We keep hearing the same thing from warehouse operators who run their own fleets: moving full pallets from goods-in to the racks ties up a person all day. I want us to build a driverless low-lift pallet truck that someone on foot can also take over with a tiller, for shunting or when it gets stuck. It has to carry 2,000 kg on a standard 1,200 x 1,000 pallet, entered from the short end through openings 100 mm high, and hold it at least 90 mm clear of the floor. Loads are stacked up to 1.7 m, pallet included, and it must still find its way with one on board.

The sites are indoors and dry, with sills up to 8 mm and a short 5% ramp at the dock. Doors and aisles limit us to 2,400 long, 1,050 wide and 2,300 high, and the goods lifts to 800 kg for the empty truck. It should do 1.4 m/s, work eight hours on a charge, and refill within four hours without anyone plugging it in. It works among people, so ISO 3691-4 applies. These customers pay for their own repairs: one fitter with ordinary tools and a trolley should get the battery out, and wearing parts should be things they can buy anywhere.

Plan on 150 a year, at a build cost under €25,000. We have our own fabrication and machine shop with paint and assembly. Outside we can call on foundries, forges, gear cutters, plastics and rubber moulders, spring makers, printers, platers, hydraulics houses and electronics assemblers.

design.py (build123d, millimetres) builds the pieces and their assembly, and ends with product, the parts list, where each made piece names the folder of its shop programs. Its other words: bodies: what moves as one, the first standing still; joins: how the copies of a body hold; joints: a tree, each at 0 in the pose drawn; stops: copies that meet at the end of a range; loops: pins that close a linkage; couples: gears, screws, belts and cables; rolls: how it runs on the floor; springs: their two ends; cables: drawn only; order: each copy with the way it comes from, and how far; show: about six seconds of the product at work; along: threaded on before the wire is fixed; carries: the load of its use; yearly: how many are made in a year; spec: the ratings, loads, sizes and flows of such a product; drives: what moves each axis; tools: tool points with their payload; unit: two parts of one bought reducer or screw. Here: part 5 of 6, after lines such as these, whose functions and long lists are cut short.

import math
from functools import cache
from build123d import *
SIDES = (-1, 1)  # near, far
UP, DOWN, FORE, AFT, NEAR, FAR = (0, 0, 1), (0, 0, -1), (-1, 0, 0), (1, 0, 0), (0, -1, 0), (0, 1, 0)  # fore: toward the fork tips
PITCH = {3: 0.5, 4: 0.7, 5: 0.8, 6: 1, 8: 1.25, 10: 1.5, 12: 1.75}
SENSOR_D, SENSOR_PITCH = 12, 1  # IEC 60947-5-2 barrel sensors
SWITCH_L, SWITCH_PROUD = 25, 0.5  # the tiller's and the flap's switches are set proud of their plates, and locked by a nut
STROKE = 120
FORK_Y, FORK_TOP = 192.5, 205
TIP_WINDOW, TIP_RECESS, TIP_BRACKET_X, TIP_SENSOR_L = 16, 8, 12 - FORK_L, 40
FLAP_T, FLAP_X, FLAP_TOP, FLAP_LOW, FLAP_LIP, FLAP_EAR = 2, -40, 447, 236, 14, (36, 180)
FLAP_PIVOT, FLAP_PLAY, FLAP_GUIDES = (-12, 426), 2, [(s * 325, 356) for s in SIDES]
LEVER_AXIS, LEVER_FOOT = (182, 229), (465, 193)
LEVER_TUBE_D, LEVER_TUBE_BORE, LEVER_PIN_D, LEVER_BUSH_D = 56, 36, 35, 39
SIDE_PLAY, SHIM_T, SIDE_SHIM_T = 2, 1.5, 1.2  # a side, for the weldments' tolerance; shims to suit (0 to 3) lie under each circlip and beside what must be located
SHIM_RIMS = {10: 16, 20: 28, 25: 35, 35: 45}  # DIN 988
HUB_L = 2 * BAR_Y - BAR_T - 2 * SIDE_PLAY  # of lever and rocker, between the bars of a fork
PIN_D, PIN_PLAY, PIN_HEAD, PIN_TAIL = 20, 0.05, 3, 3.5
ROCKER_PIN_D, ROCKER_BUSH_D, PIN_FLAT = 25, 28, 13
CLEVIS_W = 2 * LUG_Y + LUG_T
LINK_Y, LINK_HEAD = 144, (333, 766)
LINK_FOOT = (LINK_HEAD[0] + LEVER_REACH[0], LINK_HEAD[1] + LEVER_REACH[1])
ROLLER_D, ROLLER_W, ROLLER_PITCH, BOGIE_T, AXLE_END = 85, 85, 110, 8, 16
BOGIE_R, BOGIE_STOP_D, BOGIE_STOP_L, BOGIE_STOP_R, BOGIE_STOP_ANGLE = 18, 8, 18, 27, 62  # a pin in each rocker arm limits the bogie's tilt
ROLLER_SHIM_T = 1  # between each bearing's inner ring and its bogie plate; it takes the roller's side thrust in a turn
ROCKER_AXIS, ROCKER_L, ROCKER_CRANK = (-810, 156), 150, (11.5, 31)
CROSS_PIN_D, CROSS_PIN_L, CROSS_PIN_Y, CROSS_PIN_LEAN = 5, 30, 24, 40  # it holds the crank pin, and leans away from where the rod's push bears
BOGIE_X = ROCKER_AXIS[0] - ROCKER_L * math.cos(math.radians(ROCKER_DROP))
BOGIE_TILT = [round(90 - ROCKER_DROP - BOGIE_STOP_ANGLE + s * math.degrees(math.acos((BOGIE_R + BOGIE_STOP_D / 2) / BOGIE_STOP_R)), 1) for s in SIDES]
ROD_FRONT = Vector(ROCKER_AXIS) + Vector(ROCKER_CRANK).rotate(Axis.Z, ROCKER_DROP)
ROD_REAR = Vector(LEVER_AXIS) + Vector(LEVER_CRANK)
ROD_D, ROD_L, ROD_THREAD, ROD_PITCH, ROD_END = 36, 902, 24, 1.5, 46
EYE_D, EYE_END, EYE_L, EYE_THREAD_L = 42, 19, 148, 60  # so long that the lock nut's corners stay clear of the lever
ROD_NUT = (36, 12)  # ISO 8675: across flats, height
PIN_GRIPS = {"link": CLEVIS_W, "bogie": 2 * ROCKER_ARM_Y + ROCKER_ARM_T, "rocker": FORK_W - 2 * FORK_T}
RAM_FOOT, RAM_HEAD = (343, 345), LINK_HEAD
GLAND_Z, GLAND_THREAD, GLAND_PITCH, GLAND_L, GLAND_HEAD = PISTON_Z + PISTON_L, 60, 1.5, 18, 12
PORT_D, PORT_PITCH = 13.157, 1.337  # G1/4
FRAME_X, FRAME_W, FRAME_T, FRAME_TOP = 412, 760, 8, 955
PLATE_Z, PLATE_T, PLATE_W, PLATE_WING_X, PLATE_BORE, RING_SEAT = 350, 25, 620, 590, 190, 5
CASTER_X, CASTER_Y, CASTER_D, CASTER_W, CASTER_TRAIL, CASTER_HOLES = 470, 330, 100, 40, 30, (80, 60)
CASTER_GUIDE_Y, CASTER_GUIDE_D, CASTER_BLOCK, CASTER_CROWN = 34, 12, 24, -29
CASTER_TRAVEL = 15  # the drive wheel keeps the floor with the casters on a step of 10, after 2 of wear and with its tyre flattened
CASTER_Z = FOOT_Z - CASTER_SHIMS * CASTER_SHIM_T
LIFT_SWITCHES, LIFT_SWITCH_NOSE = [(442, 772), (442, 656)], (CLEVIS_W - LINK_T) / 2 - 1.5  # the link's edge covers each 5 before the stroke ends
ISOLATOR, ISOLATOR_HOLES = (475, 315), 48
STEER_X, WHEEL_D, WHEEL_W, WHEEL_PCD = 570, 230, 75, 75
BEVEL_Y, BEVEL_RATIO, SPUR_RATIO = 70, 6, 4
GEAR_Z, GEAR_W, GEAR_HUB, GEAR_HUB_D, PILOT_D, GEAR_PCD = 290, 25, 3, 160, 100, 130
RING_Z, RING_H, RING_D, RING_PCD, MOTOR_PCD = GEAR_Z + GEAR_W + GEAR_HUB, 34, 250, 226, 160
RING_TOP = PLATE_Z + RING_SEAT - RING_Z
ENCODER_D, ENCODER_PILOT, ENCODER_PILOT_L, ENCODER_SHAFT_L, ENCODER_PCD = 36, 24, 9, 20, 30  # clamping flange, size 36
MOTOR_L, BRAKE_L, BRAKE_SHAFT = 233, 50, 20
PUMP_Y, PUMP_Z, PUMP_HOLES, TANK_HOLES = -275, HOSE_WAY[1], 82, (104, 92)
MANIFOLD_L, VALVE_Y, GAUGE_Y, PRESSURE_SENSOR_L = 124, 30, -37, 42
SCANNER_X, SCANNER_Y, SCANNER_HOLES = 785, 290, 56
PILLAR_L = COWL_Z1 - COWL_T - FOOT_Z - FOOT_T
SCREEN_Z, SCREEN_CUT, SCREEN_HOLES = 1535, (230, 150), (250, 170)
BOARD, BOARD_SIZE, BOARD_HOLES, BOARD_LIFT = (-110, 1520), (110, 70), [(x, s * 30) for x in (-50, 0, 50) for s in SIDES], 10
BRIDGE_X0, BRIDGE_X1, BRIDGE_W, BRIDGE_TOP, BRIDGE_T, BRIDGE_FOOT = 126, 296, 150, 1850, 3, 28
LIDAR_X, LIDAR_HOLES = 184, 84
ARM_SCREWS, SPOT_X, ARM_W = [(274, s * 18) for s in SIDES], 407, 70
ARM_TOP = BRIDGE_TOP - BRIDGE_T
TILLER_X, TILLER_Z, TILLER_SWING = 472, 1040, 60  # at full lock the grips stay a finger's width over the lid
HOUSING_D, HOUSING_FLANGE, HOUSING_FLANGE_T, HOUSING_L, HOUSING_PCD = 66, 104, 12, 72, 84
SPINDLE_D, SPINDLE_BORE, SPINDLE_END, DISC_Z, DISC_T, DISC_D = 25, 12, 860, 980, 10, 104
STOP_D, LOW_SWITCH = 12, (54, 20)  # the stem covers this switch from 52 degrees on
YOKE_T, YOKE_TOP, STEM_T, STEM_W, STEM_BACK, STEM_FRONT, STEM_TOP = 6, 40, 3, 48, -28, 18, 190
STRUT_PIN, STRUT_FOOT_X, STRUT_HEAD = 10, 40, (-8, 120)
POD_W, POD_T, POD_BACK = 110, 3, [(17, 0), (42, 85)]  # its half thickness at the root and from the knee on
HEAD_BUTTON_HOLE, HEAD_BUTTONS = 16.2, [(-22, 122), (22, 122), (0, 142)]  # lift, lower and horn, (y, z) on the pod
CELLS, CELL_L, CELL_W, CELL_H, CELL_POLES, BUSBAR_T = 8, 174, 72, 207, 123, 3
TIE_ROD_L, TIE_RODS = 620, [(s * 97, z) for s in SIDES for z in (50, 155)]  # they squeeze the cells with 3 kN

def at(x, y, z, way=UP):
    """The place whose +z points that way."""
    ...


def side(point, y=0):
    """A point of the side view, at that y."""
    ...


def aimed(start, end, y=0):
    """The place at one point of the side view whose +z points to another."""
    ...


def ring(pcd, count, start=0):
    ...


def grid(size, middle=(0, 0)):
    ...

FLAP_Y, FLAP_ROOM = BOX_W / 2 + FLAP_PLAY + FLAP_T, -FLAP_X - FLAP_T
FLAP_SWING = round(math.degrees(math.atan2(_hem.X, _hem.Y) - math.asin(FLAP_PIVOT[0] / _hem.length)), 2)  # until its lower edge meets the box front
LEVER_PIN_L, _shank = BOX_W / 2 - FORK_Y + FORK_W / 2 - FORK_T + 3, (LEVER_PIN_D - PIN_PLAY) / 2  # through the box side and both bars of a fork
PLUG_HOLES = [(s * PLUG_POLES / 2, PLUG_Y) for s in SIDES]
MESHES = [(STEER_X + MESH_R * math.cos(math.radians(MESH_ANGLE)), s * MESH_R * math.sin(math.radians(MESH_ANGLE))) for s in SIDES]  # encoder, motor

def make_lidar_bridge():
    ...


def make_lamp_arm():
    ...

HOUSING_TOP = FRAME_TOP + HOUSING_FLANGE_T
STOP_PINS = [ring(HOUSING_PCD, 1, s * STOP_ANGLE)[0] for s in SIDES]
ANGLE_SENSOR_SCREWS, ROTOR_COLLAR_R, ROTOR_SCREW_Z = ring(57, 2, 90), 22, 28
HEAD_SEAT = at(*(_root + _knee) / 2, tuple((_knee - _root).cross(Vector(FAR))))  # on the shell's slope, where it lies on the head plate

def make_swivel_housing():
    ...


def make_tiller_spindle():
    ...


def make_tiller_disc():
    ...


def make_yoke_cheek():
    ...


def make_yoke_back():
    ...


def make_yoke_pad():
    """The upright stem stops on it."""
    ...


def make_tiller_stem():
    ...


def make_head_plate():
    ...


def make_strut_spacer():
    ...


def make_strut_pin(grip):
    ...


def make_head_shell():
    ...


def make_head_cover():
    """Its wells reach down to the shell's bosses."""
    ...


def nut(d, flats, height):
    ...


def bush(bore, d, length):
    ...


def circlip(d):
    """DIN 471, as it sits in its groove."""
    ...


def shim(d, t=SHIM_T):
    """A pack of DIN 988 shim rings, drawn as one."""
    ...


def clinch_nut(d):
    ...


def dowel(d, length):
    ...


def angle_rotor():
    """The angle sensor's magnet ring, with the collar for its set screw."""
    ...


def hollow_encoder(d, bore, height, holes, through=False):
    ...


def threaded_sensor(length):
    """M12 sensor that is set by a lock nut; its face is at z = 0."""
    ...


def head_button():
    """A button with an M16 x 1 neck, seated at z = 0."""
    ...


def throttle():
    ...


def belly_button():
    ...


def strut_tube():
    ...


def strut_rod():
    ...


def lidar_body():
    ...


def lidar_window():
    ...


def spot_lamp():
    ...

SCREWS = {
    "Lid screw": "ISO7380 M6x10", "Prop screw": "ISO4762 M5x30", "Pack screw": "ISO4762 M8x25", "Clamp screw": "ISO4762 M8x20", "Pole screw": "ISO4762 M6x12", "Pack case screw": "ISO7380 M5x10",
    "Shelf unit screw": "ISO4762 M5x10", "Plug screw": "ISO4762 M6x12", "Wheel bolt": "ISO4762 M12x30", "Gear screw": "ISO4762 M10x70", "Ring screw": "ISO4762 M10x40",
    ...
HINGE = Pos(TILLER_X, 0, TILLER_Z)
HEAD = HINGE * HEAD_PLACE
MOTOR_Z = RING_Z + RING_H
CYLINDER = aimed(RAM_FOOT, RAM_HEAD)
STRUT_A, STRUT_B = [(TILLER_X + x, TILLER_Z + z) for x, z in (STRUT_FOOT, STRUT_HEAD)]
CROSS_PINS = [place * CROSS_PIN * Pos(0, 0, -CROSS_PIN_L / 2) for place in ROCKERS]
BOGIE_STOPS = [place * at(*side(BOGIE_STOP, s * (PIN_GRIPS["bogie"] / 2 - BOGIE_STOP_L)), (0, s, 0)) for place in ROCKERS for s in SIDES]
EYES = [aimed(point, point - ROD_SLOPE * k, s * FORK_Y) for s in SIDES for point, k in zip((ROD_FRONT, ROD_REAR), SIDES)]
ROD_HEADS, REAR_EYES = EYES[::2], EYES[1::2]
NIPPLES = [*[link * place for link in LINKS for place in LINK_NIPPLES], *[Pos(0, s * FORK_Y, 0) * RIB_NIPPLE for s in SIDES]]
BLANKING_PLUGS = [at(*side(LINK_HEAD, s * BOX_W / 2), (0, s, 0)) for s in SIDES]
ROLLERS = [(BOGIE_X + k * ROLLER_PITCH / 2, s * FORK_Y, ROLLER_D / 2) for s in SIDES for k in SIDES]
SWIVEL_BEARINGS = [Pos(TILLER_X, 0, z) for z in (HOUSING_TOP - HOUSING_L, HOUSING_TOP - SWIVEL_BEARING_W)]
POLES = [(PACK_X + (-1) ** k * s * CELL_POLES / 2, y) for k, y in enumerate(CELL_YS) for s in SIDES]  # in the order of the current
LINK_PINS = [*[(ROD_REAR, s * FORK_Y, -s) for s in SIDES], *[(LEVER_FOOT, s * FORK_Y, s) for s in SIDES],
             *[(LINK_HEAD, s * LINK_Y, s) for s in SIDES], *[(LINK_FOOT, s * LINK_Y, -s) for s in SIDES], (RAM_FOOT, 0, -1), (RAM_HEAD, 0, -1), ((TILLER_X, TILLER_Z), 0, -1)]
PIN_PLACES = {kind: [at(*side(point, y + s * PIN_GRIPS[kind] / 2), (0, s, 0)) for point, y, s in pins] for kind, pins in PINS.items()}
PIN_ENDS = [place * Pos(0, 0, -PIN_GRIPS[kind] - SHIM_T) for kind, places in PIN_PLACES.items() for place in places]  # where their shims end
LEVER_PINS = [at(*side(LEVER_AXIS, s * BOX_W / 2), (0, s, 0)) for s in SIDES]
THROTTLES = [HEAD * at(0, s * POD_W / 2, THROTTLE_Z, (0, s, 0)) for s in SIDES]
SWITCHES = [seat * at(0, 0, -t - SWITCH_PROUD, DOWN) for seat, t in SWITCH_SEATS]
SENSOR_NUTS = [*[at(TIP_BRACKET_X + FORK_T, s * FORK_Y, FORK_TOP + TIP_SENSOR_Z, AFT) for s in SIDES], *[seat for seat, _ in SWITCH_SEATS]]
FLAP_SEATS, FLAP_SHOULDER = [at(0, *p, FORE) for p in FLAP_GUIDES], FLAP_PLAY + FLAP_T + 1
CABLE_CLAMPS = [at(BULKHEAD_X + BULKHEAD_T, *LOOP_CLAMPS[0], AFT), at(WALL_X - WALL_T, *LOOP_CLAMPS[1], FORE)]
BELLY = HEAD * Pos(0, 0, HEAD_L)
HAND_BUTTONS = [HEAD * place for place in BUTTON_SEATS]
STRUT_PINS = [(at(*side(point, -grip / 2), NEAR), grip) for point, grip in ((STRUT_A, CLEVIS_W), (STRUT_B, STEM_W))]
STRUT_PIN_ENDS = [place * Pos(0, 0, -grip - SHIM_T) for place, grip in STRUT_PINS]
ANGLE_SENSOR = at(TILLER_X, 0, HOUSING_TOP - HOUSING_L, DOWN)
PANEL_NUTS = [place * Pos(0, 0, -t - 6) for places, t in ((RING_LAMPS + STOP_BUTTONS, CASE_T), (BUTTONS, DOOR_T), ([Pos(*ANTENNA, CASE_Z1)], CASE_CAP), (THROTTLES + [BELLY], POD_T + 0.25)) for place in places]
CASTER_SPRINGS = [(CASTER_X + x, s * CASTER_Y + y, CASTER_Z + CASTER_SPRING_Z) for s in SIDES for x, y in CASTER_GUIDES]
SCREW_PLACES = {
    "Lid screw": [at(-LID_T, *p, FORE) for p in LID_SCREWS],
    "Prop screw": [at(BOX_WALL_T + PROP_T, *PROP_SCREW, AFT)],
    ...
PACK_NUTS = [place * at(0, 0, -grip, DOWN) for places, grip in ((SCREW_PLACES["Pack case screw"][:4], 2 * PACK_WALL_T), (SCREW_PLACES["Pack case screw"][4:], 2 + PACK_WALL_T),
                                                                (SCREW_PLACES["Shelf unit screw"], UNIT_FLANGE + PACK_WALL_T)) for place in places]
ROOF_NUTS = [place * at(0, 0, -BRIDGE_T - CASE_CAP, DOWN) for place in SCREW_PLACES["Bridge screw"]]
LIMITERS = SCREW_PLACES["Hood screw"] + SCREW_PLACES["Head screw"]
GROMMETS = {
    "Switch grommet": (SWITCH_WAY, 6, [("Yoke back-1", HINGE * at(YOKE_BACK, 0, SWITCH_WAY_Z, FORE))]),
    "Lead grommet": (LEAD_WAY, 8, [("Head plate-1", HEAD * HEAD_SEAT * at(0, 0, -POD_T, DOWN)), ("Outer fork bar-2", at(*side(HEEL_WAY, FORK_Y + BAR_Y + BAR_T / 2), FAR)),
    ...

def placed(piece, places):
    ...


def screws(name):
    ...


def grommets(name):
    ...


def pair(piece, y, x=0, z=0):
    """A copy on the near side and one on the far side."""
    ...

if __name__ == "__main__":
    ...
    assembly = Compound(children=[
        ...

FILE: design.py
        *screws("Camera screw"),  # Camera screw
        *screws("Shroud screw"),  # Shroud screw
        Pos(0, 0, 0) * make_lidar_bridge(),  # Lidar bridge-1
        Pos(LIDAR_X, 0, BRIDGE_TOP) * lidar_body(),  # Navigation lidar-1
        Pos(LIDAR_X, 0, BRIDGE_TOP) * lidar_window(),  # Navigation lidar window-1
        Pos(0, 0, ARM_TOP) * make_lamp_arm(),  # Lamp arm-1
        Pos(SPOT_X, 0, ARM_TOP) * spot_lamp(),  # Spot lamp-1
        at(SPOT_X, 0, ARM_TOP - BRIDGE_T, DOWN) * nut(8, 13, 6.8),  # Spot lamp nut-1
        *screws("Lidar screw"),  # Lidar screw
        *placed(clinch_nut(6), ROOF_NUTS),  # Roof nut
        *screws("Bridge screw"),  # Bridge screw
        Pos(TILLER_X, 0, HOUSING_TOP) * make_swivel_housing(),  # Swivel housing-1
        *placed(bush(25, 32, 12), SWIVEL_BEARINGS),  # Swivel bearing inner ring
        *placed(bush(32.1, 47, 12), SWIVEL_BEARINGS),  # Swivel bearing outer ring
        Pos(TILLER_X, 0, HOUSING_TOP) * make_tiller_spindle(),  # Tiller spindle-1
        Pos(TILLER_X, 0, HOUSING_TOP - HOUSING_L - 1.35) * circlip(SPINDLE_D),  # Spindle circlip-1
        ANGLE_SENSOR * hollow_encoder(48, 34, 22, 57, through=True),  # Tiller angle sensor-1
        ANGLE_SENSOR * angle_rotor(),  # Tiller angle rotor-1
        *screws("Housing screw"),  # Housing screw
        *placed(dowel(STOP_D, 24), [Pos(TILLER_X + x, y, FRAME_TOP) for x, y in STOP_PINS]),  # Swivel stop
        Pos(TILLER_X + HOUSING_PCD / 2, 0, DISC_Z + DISC_T - 16) * dowel(STOP_D, 16),  # Swivel peg-1
        Pos(TILLER_X, 0, DISC_Z) * make_tiller_disc(),  # Tiller disc-1
        *pair(make_yoke_cheek(), (CLEVIS_W - YOKE_T) / 2, TILLER_X, TILLER_Z),  # Yoke cheek
        HINGE * make_yoke_back(),  # Yoke back-1
        HINGE * make_yoke_pad(),  # Yoke pad-1
        *placed(threaded_sensor(SWITCH_L), SWITCHES[:2]),  # Tiller switch
        HINGE * make_tiller_stem(),  # Tiller stem-1
        STRUT_PINS[0][0] * make_strut_pin(CLEVIS_W),  # Strut foot pin-1
        STRUT_PINS[1][0] * make_strut_pin(STEM_W),  # Strut head pin-1
        *placed(shim(STRUT_PIN), STRUT_PIN_ENDS),  # Strut shim
        *placed(circlip(STRUT_PIN), [place * Pos(0, 0, -1.35) for place in STRUT_PIN_ENDS]),  # Strut circlip
        *placed(make_strut_spacer(), [at(*side(STRUT_B, s * 5.25), (0, s, 0)) for s in SIDES]),  # Strut spacer
        *placed(bush(STRUT_PIN - PIN_PLAY, 18.4, 0.4), [at(*side(STRUT_A, s * 5.25), (0, s, 0)) for s in SIDES]),  # Strut clip
        aimed(STRUT_B, STRUT_A) * strut_tube(),  # Gas spring tube-1
        aimed(STRUT_A, STRUT_B) * strut_rod(),  # Gas spring rod-1
        HEAD * HEAD_SEAT * make_head_plate(),  # Head plate-1
        HEAD * make_head_shell(),  # Head shell-1
        HEAD * make_head_cover(),  # Head cover-1
        *placed(throttle(), THROTTLES),  # Thumb throttle
        BELLY * belly_button(),  # Belly button-1
        *placed(head_button(), HAND_BUTTONS),  # Head button
        *placed(nut(16, 19, 4), [place * Pos(0, 0, -POD_T - 4) for place in HAND_BUTTONS]),  # Button nut
        *screws("Cover screw"),  # Cover screw
        *screws("Head screw"),  # Head screw
        *grommets("Switch grommet"),  # Switch grommet
        *grommets("Lead grommet"),  # Lead grommet
        *grommets("Loom grommet"),  # Loom grommet
        *grommets("Wall grommet"),  # Wall grommet
        *grommets("Post grommet"),  # Post grommet
        *grommets("Power grommet"),  # Power grommet
        *grommets("Pack grommet"),  # Pack grommet
    ])


# ---------------------------------------------------------------- the product

PALE, BLACK, GREY, DARK = "#c1ccd4 paint", "#17181a paint", "#8b99a6 paint", "#1c1d1f plastic"
S235, S355, DC01, C45, ALU = "mild steel S235", "structural steel S355", "steel DC01", "steel C45", "aluminium 6061-T6"
MADE = [
    (S355, PALE, "Frame wall, Near side plate, Far side plate, Drive plate, Plate wing, Deck, Frame rib, Foot plate, Link bracket, Cylinder lug, Outer fork bar, Inner fork bar, "
                 "Box front, Pallet stop, Box side, Box floor, Bulkhead, Bulkhead rib, Box lug"),
    (S235, PALE, "Fork channel, Fork nose, Sensor bracket, Lead conduit, Caster guard rim, Caster guard face, Bumper bar, Inner post plate, Outer post plate, Front post strip, Rear post strip, Post pad, Mast beam"),
    (DC01, PALE, "Control box shell, Control box roof, Control box floor, Lamp arm"),
    (DC01, BLACK, "Lid, Lid cheek, Pallet flap, Pack cover, Control box door, Lidar bridge, Tiller stem"),
    (S355, BLACK, "Lever tube, Lever plate, Lever brace, Push rod, Rod head, Upper link, Cylinder base, Cylinder barrel, Tiller spindle, Tiller disc"),
    (S235, BLACK, "Flap striker, Yoke cheek, Yoke back, Yoke pad, Head plate"),
    (S235, GREY, "Pack base, Pack wall, Pack end"),
    (S235, "zinc steel", "Pack shelf, Cell clamp, Pump plate, Caster shim"),
    ("spring steel", "blackened steel", "Flap spring"),
    (S355, "blackened steel", "Bogie plate"),
    (S355, "#b0122d paint", "Box prop"),
    (C45, "blackened steel", "Roller axle, Steering gear, Steering pinion, Swivel housing, Strut foot pin, Strut head pin"),
    ("alloy steel 42CrMo4", "blackened steel", "Link pin, Bogie pin, Rocker pin, Crank pin, Lever pin, Rod eye"),
    (C45, "chrome", "Ram"),
    ("alloy steel 42CrMo4", BLACK, "Rocker"),
    ("phosphor bronze", "bronze", "Cylinder gland"),
    ("copper", "tin", "Busbar"),
    (ALU, "aluminium", "Heat plate, Control panel, Encoder holder"),
    ("acetal (POM)", "white plastic", "Encoder gear, Strut spacer, Cell rail, Slide strip"),
    ("acetal (POM)", DARK, "Exit skid"),
    ("PP", "white plastic", "Cell separator, Cell liner"),
    ("ABS", "#2b2b29 plastic", "Hood"),
    ("ABS", "#c1ccd4 plastic", "Bumper cowl"),
    ("PC", "white plastic", "Lamp cap"),
    ("ASA", "white plastic", "Camera shroud"),
    ("PA6-GF30", DARK, "Head shell, Head cover"),
    ("FR4", "green", "Output board"),
]


def thread(d, start, end, male=False, pitch=None):
    return {"male": male, "d": d, "pitch": pitch or PITCH[d], "from": list(start), "to": list(end)}


def tapped(d, holes, z0, z1):
    return [thread(d, (*p, z0), (*p, z1)) for p in holes]


def unit(name, finish, grams, material="steel", threads=(), **more):
    return {"bought": name, "finish": finish, "material": material, "grams": grams, **({"threads": list(threads)} if threads else {}), **more}


def sensor(name, nose, top=0):
    return unit(name, "nickel", 20, "brass", [thread(SENSOR_D, (0, 0, top), (0, 0, -nose), True, SENSOR_PITCH)])


GEARBOX = "helical bevel wheel gearbox 24:1 with tapered roller bearings and lip seal"
TRACTION = "permanent-magnet traction motor 24 V 1.5 kW 3200 rpm"
GEARHEAD = "brushless servo motor 24 V 400 W with 40:1 planetary gearbox, long-nose output for a drive plate, and encoder"
SLEWING = "four-point slewing ball bearing 100 x 250 x 37, sealed"
POWER_UNIT = "hydraulic power unit 24 V 1.5 kW 5.2 L/min 140 bar with tank, relief, check and lowering valves"
CASTOR, DRIVE_WHEEL = f"sprung stabiliser castor 100 x 40, preload 1 kN, 80 N/mm, travel {CASTER_TRAVEL}", "polyurethane drive wheel 230 x 75"
SCANNER, LIDAR, ENCODER = "safety laser scanner 275 degrees 24 V 4 W", "navigation lidar 360 degrees 24 V 10 W", "redundant absolute multiturn encoder 36, CANopen Safety, PL d"
STRUT, CHARGING = "gas spring 6/15, 200 N, stroke 45", "charging contact block 24 V 100 A with pilot contact"
BRAKE, CUT_OFF = "spring-applied brake 16 N m 24 V 25 W with keyed hub", "battery isolator and emergency disconnect 24 V 350 A"
MOTOR_ENCODER, ANGLE_ENCODER = "bearingless safety encoder 1024 with magnet wheel and two separate outputs, PL d", "two-channel hollow magnetic angle encoder with rotor for a shaft of 25"
SHORT_SWITCH = "flush inductive proximity switch M12 x 25, 24 V, range 4 mm"
NECK = [thread(22, (0, 0, 0), (0, 0, -16), True, 1.5)]
BOUGHT = {
    **{name: unit(f"shoulder screw ISO 7379 8 x {length}, M6", "blackened steel", grams, threads=[thread(6, (0, 0, 0), (0, 0, -9.5), True)])
       for name, length, grams in (("Flap pivot screw", FLAP_SHOULDER, 9), ("Flap guide screw", -FLAP_X, 23))},
    "Pallet switch": sensor(SHORT_SWITCH, SWITCH_L),
    "Lift switch": sensor("inductive proximity switch M12 24 V, range 4 mm", LIFT_SWITCH_NOSE),
    "Tiller switch": sensor(SHORT_SWITCH, SWITCH_L),
    "Fork tip sensor": {**sensor("photoelectric sensor M12 24 V", TIP_SENSOR_L), "finish": DARK},
    "Sensor lock nut": unit("sensor lock nut M12 x 1", "nickel", 4, "brass", [thread(SENSOR_D, (0, 0, 0), (0, 0, 4), pitch=SENSOR_PITCH)]),
    "Screw sleeve": unit("flanged compression sleeve M6 x 3", "zinc steel", 2),
    "Cowl sleeve": unit("flanged compression sleeve M6 x 4", "zinc steel", 2),
    "Beam sleeve": unit("spacer sleeve 8.4 x 14 x 37", "zinc steel", 28),
    **{name: unit(f"rubber cable grommet {hole} x {length}", "black rubber", round(hole * (length + 6) / 150, 1), "rubber EPDM") for name, (hole, length, _) in GROMMETS.items()},
    "Lever bush": unit("PTFE-lined wrapped bush ISO 3547 35 x 39 x 30", "tin", 54),
    "Pivot bush": unit("fibre-wound PTFE-lined bush 20 x 24 x 30, 140 MPa when swinging", "brown plastic", 8, "FR4"),
    "Rocker bush": unit("PTFE-lined wrapped bush ISO 3547 25 x 28 x 30", "tin", 28),
    "Collar bush": unit("flanged bronze bush 20 x 26 x 15, flange 32 x 3", "bronze", 36, "phosphor bronze"),
    "Side shim": unit(f"shim washers DIN 988 {PIN_D} x {SHIM_RIMS[PIN_D]}, a pack of {SIDE_SHIM_T}", "steel", 2.8),
    **{name: unit(f"shim washers DIN 988 {d} x {SHIM_RIMS[d]}, a pack of {SHIM_T}", "steel", grams)
       for name, d, grams in (("Strut shim", STRUT_PIN, 1.4), ("Pin shim", PIN_D, 3.5), ("Rocker shim", ROCKER_PIN_D, 5.5), ("Lever shim", LEVER_PIN_D, 7.3))},
    "Roller shim": unit(f"shim washer DIN 988 {PIN_D} x {SHIM_RIMS[PIN_D]} x {ROLLER_SHIM_T}", "steel", 2.3),
    "Bogie bush": unit("PTFE-lined wrapped bush ISO 3547 20 x 23 x 8", "tin", 6),
    "Grease nipple": unit("grease nipple DIN 71412 A M6", "zinc steel", 3, threads=[thread(6, (0, 0, 0), (0, 0, -5.5), True)]),
    "Blanking plug": unit("snap-in blanking plug for a hole of 32 in 6 mm plate", "#c1ccd4 plastic", 2.5, "PA6"),
    "Circlip": unit("circlip DIN 471 20 x 1.2", "blackened steel", 1.3, "spring steel", flexible=True),

    "Rocker circlip": unit("circlip DIN 471 25 x 1.2", "blackened steel", 1.9, "spring steel", flexible=True),
    "Spindle circlip": unit("circlip DIN 471 25 x 1.2", "blackened steel", 1.9, "spring steel", flexible=True),
    "Strut circlip": unit("circlip DIN 471 10 x 1", "blackened steel", 0.35, "spring steel", flexible=True),
    "Rod lock nut": unit("thin hexagon nut ISO 8675 M24 x 1.5", "zinc steel", 60, threads=[thread(ROD_THREAD, (0, 0, 0), (0, 0, ROD_NUT[1]), pitch=ROD_PITCH)]),
    "Load roller": unit("steel-cored polyurethane load roller 85 x 85, bored for 6204", "#34302f plastic", 1500),
    "Roller bearing inner ring": {"bought": "BEARING 6204"},
    "Roller bearing outer ring": {"bought": "BEARING 6204"},
    "Swivel bearing inner ring": {"bought": "BEARING 6005"},
    "Swivel bearing outer ring": {"bought": "BEARING 6005"},
    "Piston seal": unit("polyurethane piston seal 55 x 45 x 7", "blue plastic", 5, "TPU"),
    "Guide ring": unit("split guide ring 55 x 52 x 9.7", "brown plastic", 4, "PTFE", flexible=True),
    "Wiper": unit("rod wiper 40 x 48 x 7", "black rubber", 5, "rubber NBR"),
    "Port adapter": unit("hose adapter G1/4 with captive seal", "zinc steel", 35, threads=[thread(PORT_D, (0, 0, 0), (0, 0, -11), True, PORT_PITCH)]),
    "Pump and motor": unit(POWER_UNIT, "zinc steel", 9500, "steel", [thread(10, (0, s * PUMP_HOLES / 2, 0), (20, s * PUMP_HOLES / 2, 0)) for s in SIDES] + tapped(5, grid(TANK_HOLES, (62, 0)), -30, -18)
                           + [thread(PORT_D, (MANIFOLD_L, GAUGE_Y, 0), (MANIFOLD_L - 14, GAUGE_Y, 0), pitch=PORT_PITCH)]),
    "Pressure sensor": unit("pressure transmitter 250 bar G1/4, 4 to 20 mA, M12 plug", "steel", 60, "stainless steel 304", [thread(PORT_D, (0, 0, 0), (0, 0, -11), True, PORT_PITCH)]),
    "Oil tank": unit(POWER_UNIT, "white plastic", 1200, "HDPE"),
    "Cell": unit("lithium iron phosphate battery cell 3.2 V 280 Ah", "#1f3fa8 plastic", 5400, "aluminium", tapped(6, ring(CELL_POLES, 2), CELL_H, CELL_H - 9)),
    "Pole lug": unit("angled cable lug 50 mm2 M6", "tin", 32, "copper"),
    "Battery management unit": unit("BMS 8S 350 A with shunt, protection, thermistors and wake input", "aluminium", 600, "aluminium"),
    "Fuse": unit("fuse 250 A in its holder", DARK, 150, "PBT-GF30"),
    "Traction fuse": unit("fuse 200 A in its holder", DARK, 150, "PBT-GF30"),
    "Pump fuse": unit("fuse 100 A in its holder", DARK, 140, "PBT-GF30"),
    "Battery isolator": unit(CUT_OFF, DARK, 560, "PBT-GF30", [*tapped(5, ring(ISOLATOR_HOLES, 2, 90), 0, -10), thread(8, (0, 0, 28), (0, 0, 16), True)]),
    "Isolator knob": unit(CUT_OFF, "#b0122d plastic", 25, "PA6", tapped(8, [(0, 0)], 16, 30)),
    "Horn": unit("horn 24 V 12 W, 95 dB", DARK, 180, "PBT-GF30"),
    "Pack handle": unit("weld-on bow handle 10 x 120 x 40", GREY, 110),
    "Tie rod": {"bought": f"ROD M8x{TIE_ROD_L}"},
    "Tie nut": {"bought": "ISO4032 M8"},
    "Clamp washer": {"bought": "ISO7089 M8"},
    "Steering fuse": unit("fuse 50 A in its holder", DARK, 140, "PBT-GF30"),
    "Control fuse": unit("fuse 15 A in its holder", DARK, 140, "PBT-GF30"),
    "Contactor": unit("contactor 24 V 350 A with coil suppressor", DARK, 700, "PBT-GF30"),
    "Battery plug": unit("two-pole plug and socket 350 A with four auxiliary contacts", DARK, 620, "PC", tapped(6, [(x, 0) for x, _ in PLUG_HOLES], 0, 12)),
    "Gearbox housing": unit(GEARBOX, "dark grey paint", 13500, "cast iron", tapped(10, ring(GEAR_PCD, 6), GEAR_Z - WHEEL_D / 2, GEAR_Z - WHEEL_D / 2 - 22)),
    "Gearbox output": unit(GEARBOX, "steel", 3400, threads=tapped(12, ring(WHEEL_PCD, 5, 90), 20, 41.5)),
    "Gearbox bevel shaft": unit(GEARBOX, "steel", 1700),
    "Gearbox input": unit(GEARBOX, "steel", 550),
    "Drive wheel rim": unit(DRIVE_WHEEL, "dark grey paint", 5200, "cast iron"),
    "Drive tyre": unit(DRIVE_WHEEL, "#34302f rubber", 1400, "TPU"),
    "Slewing bearing inner ring": unit(SLEWING, "steel", 4800, threads=tapped(8, ring(MOTOR_PCD, 4, 45), RING_H, RING_H - 18)),
    "Slewing bearing outer ring": unit(SLEWING, "steel", 5700, threads=tapped(10, ring(RING_PCD, 6, 30), RING_TOP, RING_TOP - 24)),
    "Traction motor stator": unit(TRACTION, "aluminium", 10500, "aluminium", tapped(6, ring(112, 3, 60), MOTOR_L, MOTOR_L - 14)),
    "Traction motor rotor": unit(TRACTION, "steel", 5500),
    "Traction brake": unit(BRAKE, "zinc steel", 2750, threads=tapped(4, ring(68, 2, 90), BRAKE_L, BRAKE_L - 10)),
    "Traction brake disc": unit(BRAKE, "steel", 350),
    "Traction encoder": unit(MOTOR_ENCODER, DARK, 135, "aluminium"),
    "Traction encoder wheel": unit(MOTOR_ENCODER, "aluminium", 25, "aluminium"),
    "Steering motor": unit(GEARHEAD, BLACK, 4300),
    "Steering motor shaft": unit(GEARHEAD, "steel", 160, threads=tapped(6, [(0, 0)], 0.5, 18)),
    "Pinion washer": unit("washer ISO 7093 M6", "zinc steel", 3),
    "Steering encoder": unit(ENCODER, "aluminium", 135, "aluminium", tapped(3, ring(ENCODER_PCD, 3), 0, 6)),
    "Steering encoder shaft": unit(ENCODER, "steel", 25),
    "Encoder set screw": {"bought": "ISO4026 M4x10"},
    "Traction controller": unit("traction motor controller 24 V 250 A, CANopen, safe torque off", DARK, 1700, "aluminium"),
    "Steering controller": unit("steering motor controller 24 V 60 A, CANopen, safe torque off", DARK, 750, "aluminium"),
    "Converter": unit("isolated DC converter 24 V to 24 V 200 W with fuse and remote enable", "aluminium", 520, "aluminium"),
    "Safety input module": unit("safe input and output module 24 V 3 W, CANopen Safety, 24 keyed M12 sockets", "yellow plastic", 520, "PC"),
    "Wake terminal block": unit("plug-in terminal block 24 V 2 A, six ways, with two diodes", "grey plastic", 70, "PA6"),
    "Cable clamp": unit("split cable clamp with cover plate and inserts 2 x 13 and 1 x 4", DARK, 70, "PP"),
    "Charging block": unit(CHARGING, DARK, 450, "PA6"),
    "Charging contact": unit(CHARGING, "copper", 270, "copper"),
    "Charging pilot": unit(CHARGING, "copper", 60, "copper"),
    "Caster plate": unit(CASTOR, "zinc steel", 800, threads=tapped(8, grid(CASTER_HOLES), 0, -9)),
    "Caster yoke": unit(CASTOR, "zinc steel", 750),
    "Caster axle": unit(CASTOR, "zinc steel", 220),
    "Caster spring": unit(CASTOR, "zinc steel", 58, "spring steel"),  # wire 4, 7 active coils, ends ground, 40 N/mm, 66.5 long when free
    "Caster wheel": unit(CASTOR, "#5b6168 plastic", 750),
    "Safety scanner": unit(SCANNER, "yellow plastic", 520, "aluminium", tapped(5, grid((SCANNER_HOLES, SCANNER_HOLES)), 0, -10)),
    "Safety scanner window": unit(SCANNER, DARK, 150, "PC"),
    "Safety edge": unit("hollow rubber safety edge 30 x 60 with T-foot and contact strip, 45 of travel", "#26292d rubber", 1100, "rubber EPDM"),
    "Edge rail": unit("aluminium C-rail 30 x 14 for the safety edge, supplied bent and drilled", "aluminium", 560, "aluminium"),
    "Cowl pillar": unit("hexagon pillar M6 x 65", "zinc steel", 40, threads=[thread(6, (0, 0, 0), (0, 0, -10), True), thread(6, (0, 0, PILLAR_L), (0, 0, PILLAR_L - 15))]),
    "Board pillar": unit("hexagon pillar M3 x 10", "brass", 2, "brass", [thread(3, (0, 0, 0), (0, 0, -5), True), thread(3, (0, 0, BOARD_LIFT), (0, 0, BOARD_LIFT - 7.5))]),
    "Signal lamp": unit("LED signal lamp module 24 V 2 W", "white plastic", 25, "PC"),
    "Case nut": {"bought": "ISO4032 M8"},
    "Spot lamp nut": {"bought": "ISO4032 M8"},
    "Door nut": {"bought": "CLINCH M5"},
    "Pack nut": {"bought": "CLINCH M5"},
    "Roof nut": {"bought": "CLINCH M6"},
    "Pole washer": unit("conical spring washer DIN 6796 M6", "zinc steel", 1.4, "spring steel"),
    "Panel nut": unit("panel nut M22 x 1.5", DARK, 3, "PA6", [thread(22, (0, 0, 0), (0, 0, 6), pitch=1.5)]),
    "Navigation computer": unit("fanless industrial computer 24 V 35 W with wireless client", "dark grey paint", 1600, "aluminium"),
    "Rail": unit("top-hat rail EN 60715 35 x 7.5", "zinc steel", 50),
    "Safety controller": unit("two-channel safety controller 24 V 6 W", "yellow plastic", 420, "PC"),
    "Network switch": unit("8-port Ethernet switch 24 V 4 W", "grey plastic", 260, "PC"),
    "Ring lamp": unit("red ring lamp with buzzer 24 V 2 W", "#ff5a6e plastic", 70, "PC", NECK),
    "Stop button": unit("emergency stop button, two contacts", "#b0122d plastic", 60, "PA6", NECK),
    "Start button": unit("push button 24 V", "green plastic", 35, "PA6", NECK),
    "Key switch": unit("key switch 24 V: off, manual, automatic", "chrome", 60, "zinc", NECK),
    "Antenna": unit("dual-band puck antenna", DARK, 60, "ASA", NECK),
    "Thumb throttle": unit("thumb throttle with Hall sensor", "#dfe3e6 plastic", 45, "PA6", NECK),
    "Head button": unit("hold-to-run push button M16 24 V", DARK, 10, "PA6", [thread(16, (0, 0, 0), (0, 0, -12), True, 1)]),
    "Button nut": unit("panel nut M16 x 1", DARK, 1, "PA6", [thread(16, (0, 0, 0), (0, 0, 4), pitch=1)]),
    "Belly button": unit("belly reversing switch", "#b0122d plastic", 90, "PA6", NECK),
    "Screen": unit("10 inch touch screen 24 V 8 W", DARK, 1100, "PC", tapped(4, grid(SCREEN_HOLES), 0, 9)),
    "Camera": unit("USB depth camera 90 x 25 x 25, 3 W", DARK, 75, "aluminium", tapped(3, [(0, -22.5), (0, 22.5)], 0, 5)),
    "Navigation lidar": unit(LIDAR, "#303234 paint", 1900, "aluminium", tapped(5, grid((LIDAR_HOLES, LIDAR_HOLES)), 0, 12)),
    "Navigation lidar window": unit(LIDAR, "#5a2a26 plastic", 200, "PC"),
    "Spot lamp": unit("blue LED spot lamp 24 V 6 W", "#2a1f22 paint", 380, "aluminium", [thread(8, (0, 0, 0), (0, 0, -14), True)]),
    "Tiller angle sensor": unit(ANGLE_ENCODER, DARK, 70, "aluminium"),
    "Tiller angle rotor": unit(ANGLE_ENCODER, "aluminium", 50, "aluminium", [thread(4, (ROTOR_COLLAR_R, 0, ROTOR_SCREW_Z), (SPINDLE_D / 2, 0, ROTOR_SCREW_Z))]),
    "Cross pin": unit("spring pin ISO 8752 5 x 30", "blackened steel", 2.8, "spring steel"),
    "Bogie stop": unit(f"grooved pin ISO 8740 {BOGIE_STOP_D} x {BOGIE_STOP_L}", "steel", 7),
    "Swivel stop": unit("grooved pin ISO 8740 12 x 24", "steel", 21),
    "Swivel peg": unit("grooved pin ISO 8740 12 x 16", "steel", 14),
    "Strut clip": unit("push-on retaining clip for a shaft of 10", "blackened steel", 0.6, "spring steel", flexible=True),
    "Gas spring tube": unit(STRUT, BLACK, 70),
    "Gas spring rod": unit(STRUT, "chrome", 30),
}

pieces = {name: {"folder": name.lower().replace(" ", "_"), "material": material, "finish": finish} for material, finish, names in MADE for name in names.split(", ")}
pieces |= BOUGHT | {name: {"bought": size} for name, size in SCREWS.items()}  # screws in metal, but for the poles', are set with thread lock, as are the gland and the switches
pieces["Push rod"]["threads"] = [thread(ROD_THREAD, (0, 0, ROD_L), (0, 0, ROD_L - ROD_END), False, ROD_PITCH)]
pieces["Rod eye"]["threads"] = [thread(ROD_THREAD, (0, 0, EYE_L), (0, 0, EYE_L - EYE_THREAD_L), True, ROD_PITCH)]
pieces["Cylinder barrel"]["threads"] = [thread(GLAND_THREAD, (0, 0, GLAND_Z + GLAND_L), (0, 0, GLAND_Z - 1), False, GLAND_PITCH)]
pieces["Cylinder gland"]["threads"] = [thread(GLAND_THREAD, (0, 0, 0), (0, 0, GLAND_L - 3), True, GLAND_PITCH)]


def some(names, *numbers):
    """Those copies of each piece named; the first ones, if no number is given."""
    return [f"{name}-{n}" for name in names.split(", ") for n in numbers or [1]]


def every(names, count=None):
    return [copy for name in names.split(", ") for copy in some(name, *range(1, (count or len(SCREW_PLACES[name])) + 1))]


def joined(how, first, others):
    return [[a, b, how] for a in first for b in others]


def put(copies, way=None, travel=0, **more):
    """A step of the order; copies may name a group, and way may be a path."""
    copies = [f"@{copies}"] if isinstance(copies, str) else copies
    return {"put": copies, **({"path": way} if isinstance(way, list) else {"from": way, "travel": travel} if way else {}), **more}


def group(name, *steps):
    return {"group": name, "steps": list(steps)}


def axis_of(place, sense=1):
    return tuple(round(sense * v, 6) + 0 for v in Plane(place).z_dir)


def endwise(name, places, travel, *numbers, sense=1, then=None):
    """Steps that bring copies in along their own z, after the move "then"; those that come from one side share a step."""
    ways = {}
    for n in numbers or range(1, len(places) + 1):
        ways.setdefault(axis_of(places[n - 1], sense), []).append(f"{name}-{n}")
    return [put(copies, [tuple(travel * v for v in way), then] if then else way, travel) for way, copies in ways.items()]


def driven(name, *numbers, more=2, then=None):
    return endwise(name, SCREW_PLACES[name], float(SCREWS[name].split("x")[-1]) + more, *numbers, then=then)


def lined(name, *numbers):
    """Steps that push grommets into their holes."""
    _, length, seats = GROMMETS[name]
    return endwise(name, [place for _, place in seats], length + 2, *numbers)


FIRST_CLIP = {"link": 0, "bogie": len(LINK_PINS), "rocker": 0}


def pinned(kind, *numbers, more=1, then=None):
    """Steps that bring in pins, their shims and their circlips."""
    clips = [FIRST_CLIP[kind] + n for n in numbers]
    names, ends = (("Rocker shim", "Rocker circlip"), PIN_ENDS[-2:]) if kind == "rocker" else (("Pin shim", "Circlip"), PIN_ENDS)
    return [*endwise(f"{kind.title()} pin", PIN_PLACES[kind], PIN_GRIPS[kind] + SHIM_T + PIN_TAIL + more, *numbers, then=then),
            *[step for name in names for step in endwise(name, ends, 6, *clips, sense=-1)]]


def hinge(name, on, moves, place, axis=FAR, **more):
    return {"name": name, "type": "hinge", "on": on, "moves": moves, "at": list(place), "axis": list(axis), **more}


def loop(a, b, place):
    return {"between": [a, b], "at": list(place), "axis": list(FAR)}


RAM_WAY, ROD_WAY, STRUT_WAY, COVER_WAY = map(axis_of, (CYLINDER, EYES[0], aimed(STRUT_A, STRUT_B), HEAD * at(0, 0, 0, AFT)))
bodies = {
    "chassis": some("Frame wall"),
    "forks": [*every("Fork channel, Fork nose, Outer fork bar, Inner fork bar, Box side, Lid cheek, Flap pivot screw, Flap guide screw, Fork tip sensor, Sensor lock nut, Lever pin, Rocker pin, Pack wall, Pack end, Cell clamp, Cell rail, Pole lug", 2),
              *every("Bulkhead rib, Sensor bracket, Lead conduit, Exit skid, Slide strip, Blanking plug, Flap spring, Rocker circlip", 2), *every("Tie rod, Clamp washer", 4), *every("Tie nut", 8), *every("Cell separator", CELLS + 1),
              *some("Box front, Box floor, Bulkhead, Lid, Pallet switch, Pack base, Pack cover, Pack shelf, Battery management unit, Fuse, Contactor, Battery plug, Pack handle, Cell liner"), *every("Box lug", 6),
              *every("Cell", CELLS), *every("Busbar", CELLS - 1), *every("Pole washer", len(POLES)), *every("Pack nut", len(PACK_NUTS)),
              *every("Lid screw, Pack screw, Clamp screw, Cell rail screw, Pole screw, Pack case screw, Shelf unit screw, Plug screw, Skid screw, Slide screw, Lever pin screw"),
              *some("Link pin, Pin shim, Circlip", 5, 6, 10), *every("Rocker shim", 6), *every("Lever shim", 2), *some("Pallet stop, Box prop, Prop screw, Cable clamp, Cable clamp screw"), "Sensor lock nut-5",
              *some("Lead grommet", 2, 5, 6, 7), "Power grommet-2", "Pack grommet-1"],
    "pallet flap": some("Pallet flap, Flap striker"),
    "lever": [*some("Lever brace"), *every("Lever tube", 2), *every("Lever plate, Lever bush", 4), *some("Link pin, Pin shim, Circlip", 1, 2, 3, 4), *some("Side shim", 1, 2)],
    "barrel": [*some("Cylinder base, Cylinder barrel, Cylinder gland, Wiper, Port adapter"), "Pivot bush-5"],
    "ram": [*some("Ram, Piston seal, Guide ring"), "Pivot bush-6"],
    "drive unit": [*some("Gearbox housing, Steering gear, Slewing bearing inner ring, Traction motor stator, Traction brake, Traction encoder"), *every("Gear screw, Motor screw, Brake screw"), *some("Encoder screw", 1, 2)],
    "drive wheel": [*some("Gearbox output, Drive wheel rim, Drive tyre"), *every("Wheel bolt")],
    "bevel shaft": some("Gearbox bevel shaft"),
    "traction rotor": some("Gearbox input, Traction motor rotor, Traction brake disc, Traction encoder wheel"),
    "steering pinion": some("Steering motor shaft, Steering pinion, Pinion washer, Pinion screw"),
    "encoder gear": some("Steering encoder shaft, Encoder gear, Encoder set screw"),
    "tiller foot": [*some("Tiller spindle, Spindle circlip, Swivel peg, Tiller disc, Yoke back, Yoke pad, Switch grommet, Strut foot pin, Strut shim, Strut circlip, Tiller angle rotor"), "Encoder set screw-2",
                    *some("Yoke cheek, Swivel bearing inner ring, Strut clip, Tiller switch", 1, 2), *some("Link pin, Pin shim, Circlip", 11), *some("Side shim", 7, 8), *some("Sensor lock nut", 3, 4)],
    "tiller": [*some("Tiller stem, Strut head pin, Head plate, Head shell, Head cover, Belly button, Lead grommet"), *every("Thumb throttle", 2), *every("Cover screw, Head screw"),
               *some("Screw sleeve", 5, 6, 7, 8), *every("Strut spacer", 2), *some("Panel nut", 8, 9, 10), *every("Head button, Button nut", len(HEAD_BUTTONS)), *some("Strut shim, Strut circlip", 2)],
    "strut rod": some("Gas spring rod"),
    "strut tube": some("Gas spring tube"),
}
joints = [
    hinge("steering", "chassis", "drive unit", (STEER_X, 0, RING_Z + RING_H / 2), UP, range=[-90, 90]),
    hinge("traction", "drive unit", "drive wheel", (STEER_X, 0, WHEEL_D / 2)),
    hinge("bevel shaft", "drive unit", "bevel shaft", (STEER_X, BEVEL_Y, 210), UP),
    hinge("traction rotor", "drive unit", "traction rotor", (STEER_X, 0, MOTOR_Z), UP),
    hinge("steering pinion", "chassis", "steering pinion", (*MESHES[1], PLATE_Z), UP),
    hinge("encoder gear", "chassis", "encoder gear", (*MESHES[0], PLATE_Z), UP),
    hinge("cylinder foot", "chassis", "barrel", side(RAM_FOOT)),
    {"name": "lift", "type": "slide", "on": "barrel", "moves": "ram", "at": list((CYLINDER * Pos(0, 0, GLAND_Z)).position), "axis": list(RAM_WAY), "range": [-STROKE, 0]},
    hinge("cylinder head", "ram", "forks", side(RAM_HEAD)),
    hinge("lever", "chassis", "lever", side(LEVER_FOOT)),
    hinge("pallet flap", "forks", "pallet flap", side(FLAP_PIVOT), NEAR, range=[0, FLAP_SWING], holds_by="load"),
    hinge("tiller swivel", "chassis", "tiller foot", (TILLER_X, 0, FRAME_TOP), UP, range=[-90, 90], holds_by="hand"),
    hinge("tiller", "tiller foot", "tiller", (TILLER_X, 0, TILLER_Z), range=[0, TILLER_SWING], holds_by="hand"),  # let go, the gas spring brings it upright
    hinge("strut foot", "tiller foot", "strut rod", side(STRUT_A)),
    {"name": "strut", "type": "slide", "on": "strut rod", "moves": "strut tube", "at": list(side(STRUT_B)), "axis": list(STRUT_WAY)},
]
loops = [loop("lever", "forks", side(LEVER_AXIS)), loop("strut tube", "tiller", side(STRUT_B))]
wheels = [["traction", "Drive tyre-1"]]
springs = [{"copy": f"Flap spring-{n}", "from": ["forks", [0, *p]], "to": ["pallet flap", [-FLAP_ROOM, *p]]} for n, p in enumerate(FLAP_GUIDES, 1)]

FRAME_SIDES = some("Near side plate, Far side plate")
joins = [  # all welds are MAG fillets
    *joined("weld", some("Frame wall"), [*FRAME_SIDES, *some("Drive plate, Deck"), *every("Frame rib, Foot plate, Plate wing, Cylinder lug", 2), *every("Link bracket", 4)]),
    *joined("weld", some("Drive plate"), every("Frame rib, Plate wing", 2)),
    *[[f"Plate wing-{n}", plate, "weld"] for n, plate in enumerate(FRAME_SIDES, 1)],
    *joined("weld", some("Deck"), FRAME_SIDES),
    *joined("weld", some("Box front"), [*every("Fork channel, Outer fork bar, Inner fork bar, Box side", 2), *some("Box floor, Pallet stop")]),
    *joined("weld", some("Box floor"), [*every("Outer fork bar, Inner fork bar, Box side", 2), *some("Bulkhead")]),
    *joined("weld", some("Bulkhead"), [*every("Box side, Outer fork bar, Inner fork bar, Bulkhead rib", 2), *every("Box lug", 6)]),
    *joined("weld", some("Lid"), every("Lid cheek", 2)),
    *joined("weld", some("Pallet flap"), some("Flap striker")),
    *joined("weld", some("Lever brace"), some("Lever plate", 2, 3)),
    ["Cylinder base-1", "Pivot bush-5", "press"], ["Ram-1", "Pivot bush-6", "press"], ["Pack end-2", "Pack handle-1", "weld"], ["Traction motor rotor-1", "Traction encoder wheel-1", "press"],
    *joined("weld", some("Cylinder base"), some("Cylinder barrel")),
    *joined("press", some("Cylinder gland"), some("Wiper")),
    *joined("press", some("Ram"), some("Piston seal")),  # stretched into its groove
    *joined("weld", some("Pack base"), every("Pack wall, Pack end", 2)),
    *joined("weld", every("Pack wall", 2), every("Pack end", 2)),
    *joined("press", some("Charging block"), [*every("Charging contact", 2), "Charging pilot-1"]),  # fixed in the block as it is sold
    *joined("press", some("Pack shelf"), some("Pack nut", 1, 2, 3, 4, *range(9, 15))),
    *joined("press", some("Pack wall", 1), some("Pack nut", 5, 6)),
    *joined("press", some("Pack wall", 2), some("Pack nut", 7, 8)),
    *joined("press", some("Control box roof"), every("Roof nut", 4)),
    *joined("press", some("Lamp arm"), some("Roof nut", 5, 6)),
    *joined("snap", some("Edge rail"), some("Safety edge")),
    *joined("weld", every("Mast beam", 2), every("Inner post plate", 2)),
    *joined("weld", some("Control box shell"), some("Control box roof, Control box floor")),
    *joined("press", some("Control box shell"), every("Door nut", 4)),
    *joined("snap", some("Rail"), some("Safety controller, Network switch")),
    *joined("press", some("Swivel housing"), every("Swivel bearing outer ring, Swivel stop", 2)),
    *joined("press", some("Tiller spindle"), every("Swivel bearing inner ring", 2)),
    *joined("weld", some("Tiller disc"), [*some("Tiller spindle, Yoke back"), *every("Yoke cheek", 2)]),
    *joined("weld", some("Yoke back"), [*every("Yoke cheek", 2), "Yoke pad-1"]),
    *joined("clamp", some("Strut foot pin"), every("Strut clip", 2)),
    *[[plate, f"{name}-{n}", "press"] for name, (*_, seats) in GROMMETS.items() for n, (plate, _) in enumerate(seats, 1)],  # the rubber's barbs grip the holes
    ["Tiller stem-1", "Head plate-1", "weld"], ["Tiller disc-1", "Swivel peg-1", "press"],
]
aside = []  # what is built on the bench, once for each side
for n, (name, s) in enumerate(zip(("near", "far"), SIDES), 1):
    two, out, inward, y = (2 * n - 1, 2 * n), (0, s, 0), (0, -s, 0), s * FORK_Y
    bodies |= {
        f"{name} link": [*some("Upper link", n), *some("Collar bush", *two, *[k + 4 for k in two]), *some("Grease nipple", *two)],
        f"{name} rod": [*some("Push rod, Rod head, Rod eye, Rod lock nut", n), *some("Pivot bush", *two)],
        f"{name} rocker": [*some("Rocker, Crank pin, Cross pin, Bogie pin", n), *some("Pin shim, Circlip", FIRST_CLIP["bogie"] + n), *some("Rocker bush, Bogie stop", *two)],
        f"{name} bogie": [*some("Bogie plate, Bogie bush, Roller axle", *two), *some("Roller bearing inner ring, Roller shim", *range(4 * n - 3, 4 * n + 1))],
        f"{name} caster": [*some("Caster yoke", n), *some("Caster spring", *two)],
        f"{name} caster axle": some("Caster axle", n),
        f"{name} caster wheel": some("Caster wheel", n),
    }
    joints += [
        hinge(f"{name} link", "chassis", f"{name} link", side(LINK_FOOT, s * LINK_Y)),
        hinge(f"{name} rod", "lever", f"{name} rod", side(ROD_REAR, y)),
        hinge(f"{name} rocker", "forks", f"{name} rocker", side(ROCKER_AXIS, y)),
        hinge(f"{name} bogie", f"{name} rocker", f"{name} bogie", (BOGIE_X, y, ROLLER_D / 2), range=BOGIE_TILT, holds_by="load"),  # the floor keeps it level as the rocker swings
        hinge(f"{name} caster", "chassis", f"{name} caster", (CASTER_X, s * CASTER_Y, CASTER_Z - 18), UP),
        {"name": f"{name} caster axle", "type": "slide", "on": f"{name} caster", "moves": f"{name} caster axle", "at": list(CASTER_SPRINGS[two[0] - 1]), "axis": list(UP), "range": [0, CASTER_TRAVEL]},
        hinge(f"{name} caster wheel", f"{name} caster axle", f"{name} caster wheel", (CASTER_X - CASTER_TRAIL, s * CASTER_Y, CASTER_D / 2)),
    ]
    springs += [{"copy": f"Caster spring-{k}", "from": [f"{name} caster axle", list(CASTER_SPRINGS[k - 1])], "to": [f"{name} caster", [*CASTER_SPRINGS[k - 1][:2], CASTER_Z + CASTER_CROWN]]} for k in two]
    loops += [loop(f"{name} link", "forks", side(LINK_HEAD, s * LINK_Y)), loop(f"{name} rod", f"{name} rocker", side(ROD_FRONT, y))]
    wheels.append([f"{name} caster wheel", f"Caster wheel-{n}"])
    joins += [
        *joined("weld", some("Foot plate", n), [FRAME_SIDES[n - 1], f"Frame rib-{n}"]),
        *joined("weld", some("Caster guard rim", n), [FRAME_SIDES[n - 1], f"Caster guard face-{n}"]),
        *joined("press", some("Frame rib", n), some("Collar bush", *[k + 8 for k in two])),
        *joined("press", some("Upper link", n), some("Collar bush", *two, *[k + 4 for k in two])),
        *joined("weld", some("Fork channel", n), some("Fork nose, Outer fork bar, Inner fork bar, Sensor bracket", n)),
        *joined("weld", some("Outer fork bar", n), some("Bulkhead rib", n)),
        *joined("weld", some("Lever tube", n), some("Lever plate", *two)),
        *joined("press", some("Lever tube", n), some("Lever bush", *two)),
        [f"Inner fork bar-{n}", f"Lead conduit-{n}", "weld"], [f"Push rod-{n}", f"Rod head-{n}", "weld"], [f"Box side-{n}", f"Blanking plug-{n}", "snap"],
        *joined("press", some("Rocker", n), some("Rocker bush, Bogie stop", *two)),
        *joined("press", some("Rocker, Crank pin", n), some("Cross pin", n)),
        *[[f"{eye}-{n}", f"Pivot bush-{k}", "press"] for eye, k in zip(("Rod head", "Rod eye"), two)],
        *[[f"Bogie plate-{k}", f"Bogie bush-{k}", "press"] for k in two],
        *joined("press", some("Bogie plate", *two), some("Roller axle", *two)),
        *joined("weld", some("Inner post plate, Outer post plate", n), some("Front post strip, Rear post strip", n)),
        [f"Inner post plate-{n}", f"Post pad-{n}", "weld"],
    ]
    for k, where in zip(two, ("front", "rear")):
        roller, rings = f"{name} {where} roller", (2 * k - 1, 2 * k)
        bodies[roller] = [f"Load roller-{k}", *some("Roller bearing outer ring", *rings)]
        joints.append(hinge(roller, f"{name} bogie", roller, ROLLERS[k - 1]))
        wheels.append([roller, f"Load roller-{k}"])
        joins += joined("press", some("Load roller", k), some("Roller bearing outer ring", *rings)) + joined("press", some("Roller axle", k), some("Roller bearing inner ring", *rings))
        aside.append(group(roller, put(some("Load roller", k)), put(some("Roller bearing inner ring, Roller bearing outer ring", rings[0]), NEAR, 40),
                           put(some("Roller axle", k), FAR, 110), put(some("Roller bearing inner ring, Roller bearing outer ring", rings[1]), FAR, 40)))
        aside.append(group(f"{name} plate {k}", put(some("Bogie plate", k)), put(some("Bogie bush", k), FAR, 12)))
    aside += [
        group(f"{name} bogie", put(f"{name} plate {two[0]}"), put(some("Roller shim", *[2 * k - 1 for k in two]), FAR, 15), put(f"{name} front roller", FAR, 30), put(f"{name} rear roller", FAR, 30),
              put(some("Roller shim", *[2 * k for k in two]), FAR, 15), put(f"{name} plate {two[1]}", FAR, 30)),
        group(f"{name} rear eye", put(some("Rod eye", n)), put(some("Pivot bush", two[1]), FAR, 35), *endwise("Rod lock nut", REAR_EYES, EYE_THREAD_L, n)),
        group(f"{name} rod", put(some("Rod head", n)), put(some("Push rod", n), ROD_WAY, 15), put(some("Pivot bush", two[0]), FAR, 35), put(f"{name} rear eye", ROD_WAY, ROD_END)),
        group(f"{name} lever", put(some("Lever tube", n)), put(some("Lever plate", two[0]), NEAR, 70), put(some("Lever plate", two[1]), FAR, 70)),
        group(f"{name} running gear", put(some("Rocker", n)), put(some("Rocker bush", two[0]), NEAR, 35), put(some("Rocker bush", two[1]), FAR, 35),
              put(f"{name} bogie", DOWN, 100), *pinned("bogie", n), *endwise("Bogie stop", BOGIE_STOPS, 25, *two), put(f"{name} rod", UP, 60),
              put(some("Crank pin", n), FAR, HUB_L), *endwise("Cross pin", CROSS_PINS, CROSS_PIN_L + 5, n)),
        group(f"{name} link", put(some("Upper link", n)), put(some("Collar bush", two[0], two[0] + 4), NEAR, 20), put(some("Collar bush", two[1], two[1] + 4), FAR, 20),
              *endwise("Grease nipple", NIPPLES, 10, *two)),
        group(f"{name} inner bar", put(some("Inner fork bar", n)), put(some("Lead conduit", n), UP, 20)),
        group(f"{name} fork", put(some("Fork channel", n)), put(some("Outer fork bar", n), DOWN, 260), put(f"{name} inner bar", DOWN, 260), put(some("Sensor bracket", n), DOWN, 20),
              put(some("Fork nose", n), FORE, 160)),
        group(f"{name} post", put(some("Inner post plate", n)), put(some("Post pad", n), out, 30), put(some("Front post strip", n), out, 80), put(some("Rear post strip", n), out, 80),
              put(some("Outer post plate", n), out, 20)),
        group(f"{name} throttle", put(some("Thumb throttle", n)), *endwise("Panel nut", PANEL_NUTS, 22, n + 7, sense=-1)),
        group(f"{name} lamp", put(some("Lamp cap", n)), put(some("Signal lamp", n), DOWN, 110), *driven("Lamp screw", n)),
    ]

OUT = (300, 0, 0)
order = [
    *aside,
    group("drive frame", put(some("Frame wall")), put(some("Drive plate"), AFT, 50), put(every("Plate wing", 2), AFT, 200), put(every("Frame rib", 2), DOWN, 320), put(every("Link bracket", 4), AFT, 50),
          put(every("Cylinder lug", 2), FORE, 50), put(some("Foot plate", 1), NEAR, 200), put(some("Foot plate", 2), FAR, 200), put(some("Deck"), UP, 30),
          put(FRAME_SIDES[:1], NEAR, 30), put(FRAME_SIDES[1:], FAR, 30), *[put(some(name, n), way, 50) for name in ("Caster guard rim", "Caster guard face") for n, way in ((1, NEAR), (2, FAR))]),
    group("fork frame", put(some("Box front")), put(some("Pallet stop"), FORE, 20), put("near fork", DOWN, 240), put("far fork", DOWN, 240), put(some("Box floor"), UP, 730), put(some("Bulkhead"), UP, 730),
          put(every("Box lug", 6), AFT, 50), put(every("Bulkhead rib", 2), AFT, 80), put(some("Box side", 1), NEAR, 30), put(some("Box side", 2), FAR, 30)),
    group("lever", put(some("Lever brace")), put("near lever", NEAR, 20), put("far lever", FAR, 20), put(some("Lever bush", 1, 3), NEAR, 35), put(some("Lever bush", 2, 4), FAR, 35)),
    group("ram", put(some("Ram")), put(some("Piston seal"), in_place="opened"), put(some("Guide ring"), in_place="opened")),
    group("gland", put(some("Cylinder gland")), put(some("Wiper"), RAM_WAY, 12)),
    group("cylinder", put(some("Cylinder base")), put(some("Cylinder barrel"), RAM_WAY, 20), put("ram", RAM_WAY, 70), put("gland", RAM_WAY, 230), put(some("Port adapter"), NEAR, 15),
          put(some("Pivot bush", 5, 6), FAR, 40)),
    group("flap", put(some("Pallet flap")), put(some("Flap striker"), FORE, 20)),
    group("fork unit", put("fork frame"), put("lever", DOWN, 160), put(every("Lever shim", 2), DOWN, 130), *endwise("Lever pin", LEVER_PINS, LEVER_PIN_L + 5), *driven("Lever pin screw"),
          put("near running gear", DOWN, 120), put("far running gear", DOWN, 120), put(some("Rocker shim", 3, 4, 5, 6), DOWN, 45), *pinned("rocker", 1, 2), *pinned("link", 1, 2),
          put(every("Exit skid", 2), DOWN, 20), *driven("Skid screw"), put(every("Slide strip", 2), UP, 720), *driven("Slide screw"),
          put("near link", AFT, 80), put("far link", AFT, 80), *pinned("link", 5, 6), *endwise("Blanking plug", BLANKING_PLUGS, 12),
          put(every("Fork tip sensor", 2), FORE, 55), put(every("Sensor lock nut", 2), AFT, 36), put(some("Pallet switch"), NEAR, 12), *endwise("Sensor lock nut", SENSOR_NUTS, SWITCH_L, 5),
          *lined("Lead grommet", 2, 5, 6, 7), *lined("Power grommet", 2), *endwise("Cable clamp", CABLE_CLAMPS, 80, 1), *driven("Cable clamp screw", 1), put("flap", FORE, 100),
          put(some("Flap pivot screw", 1), NEAR, 15), put(some("Flap pivot screw", 2), FAR, 15), put(every("Flap spring", 2), DOWN, 220), put(every("Flap guide screw", 2), FORE, 55)),
    group("drive module", put(some("Gearbox housing, Gearbox output, Gearbox bevel shaft, Gearbox input")), put(some("Drive wheel rim, Drive tyre"), NEAR, 150), *driven("Wheel bolt"),
          put(some("Steering gear"), UP, 45), put(some("Slewing bearing inner ring, Slewing bearing outer ring"), UP, 20), *driven("Gear screw")),
    group("head cover", put(some("Head cover")), *endwise("Belly button", [BELLY], 60), *endwise("Panel nut", PANEL_NUTS, 19, 10, sense=-1)),
    group("tiller foot", put(some("Tiller disc")), put(some("Tiller spindle"), DOWN, 20), put(some("Yoke back"), UP, 20), put(some("Yoke pad"), AFT, 20), put(every("Yoke cheek", 2), UP, 110), put(some("Swivel peg"), DOWN, 20)),
    group("tiller arm", put(some("Tiller stem")), put(some("Head plate"), AFT, 20), put(some("Head shell"), AFT, 30), *lined("Lead grommet", 1),
          *endwise("Screw sleeve", LIMITERS, 6, 5, 6, 7, 8), *driven("Head screw"), *endwise("Head button", HAND_BUTTONS, 25), *endwise("Button nut", HAND_BUTTONS, 20, sense=-1),
          put("near throttle", COVER_WAY, 40), put("far throttle", COVER_WAY, 40), put("head cover", COVER_WAY, 70), *driven("Cover screw", more=70),
          put(every("Strut spacer", 2), AFT, 40), put(some("Gas spring tube, Gas spring rod"), AFT, 45), put(some("Strut head pin"), NEAR, 55), put(some("Strut shim", 2), FAR, 6), put(some("Strut circlip", 2), FAR, 6)),
    group("tiller", put(some("Swivel housing")), put(some("Swivel bearing inner ring, Swivel bearing outer ring", 1), DOWN, 20), put(some("Swivel bearing inner ring, Swivel bearing outer ring", 2), UP, 20),
          put(every("Swivel stop", 2), UP, 15)),
    group("mast", put("near post"), put(every("Mast beam", 2), FAR, 30), put("far post", FAR, 30)),
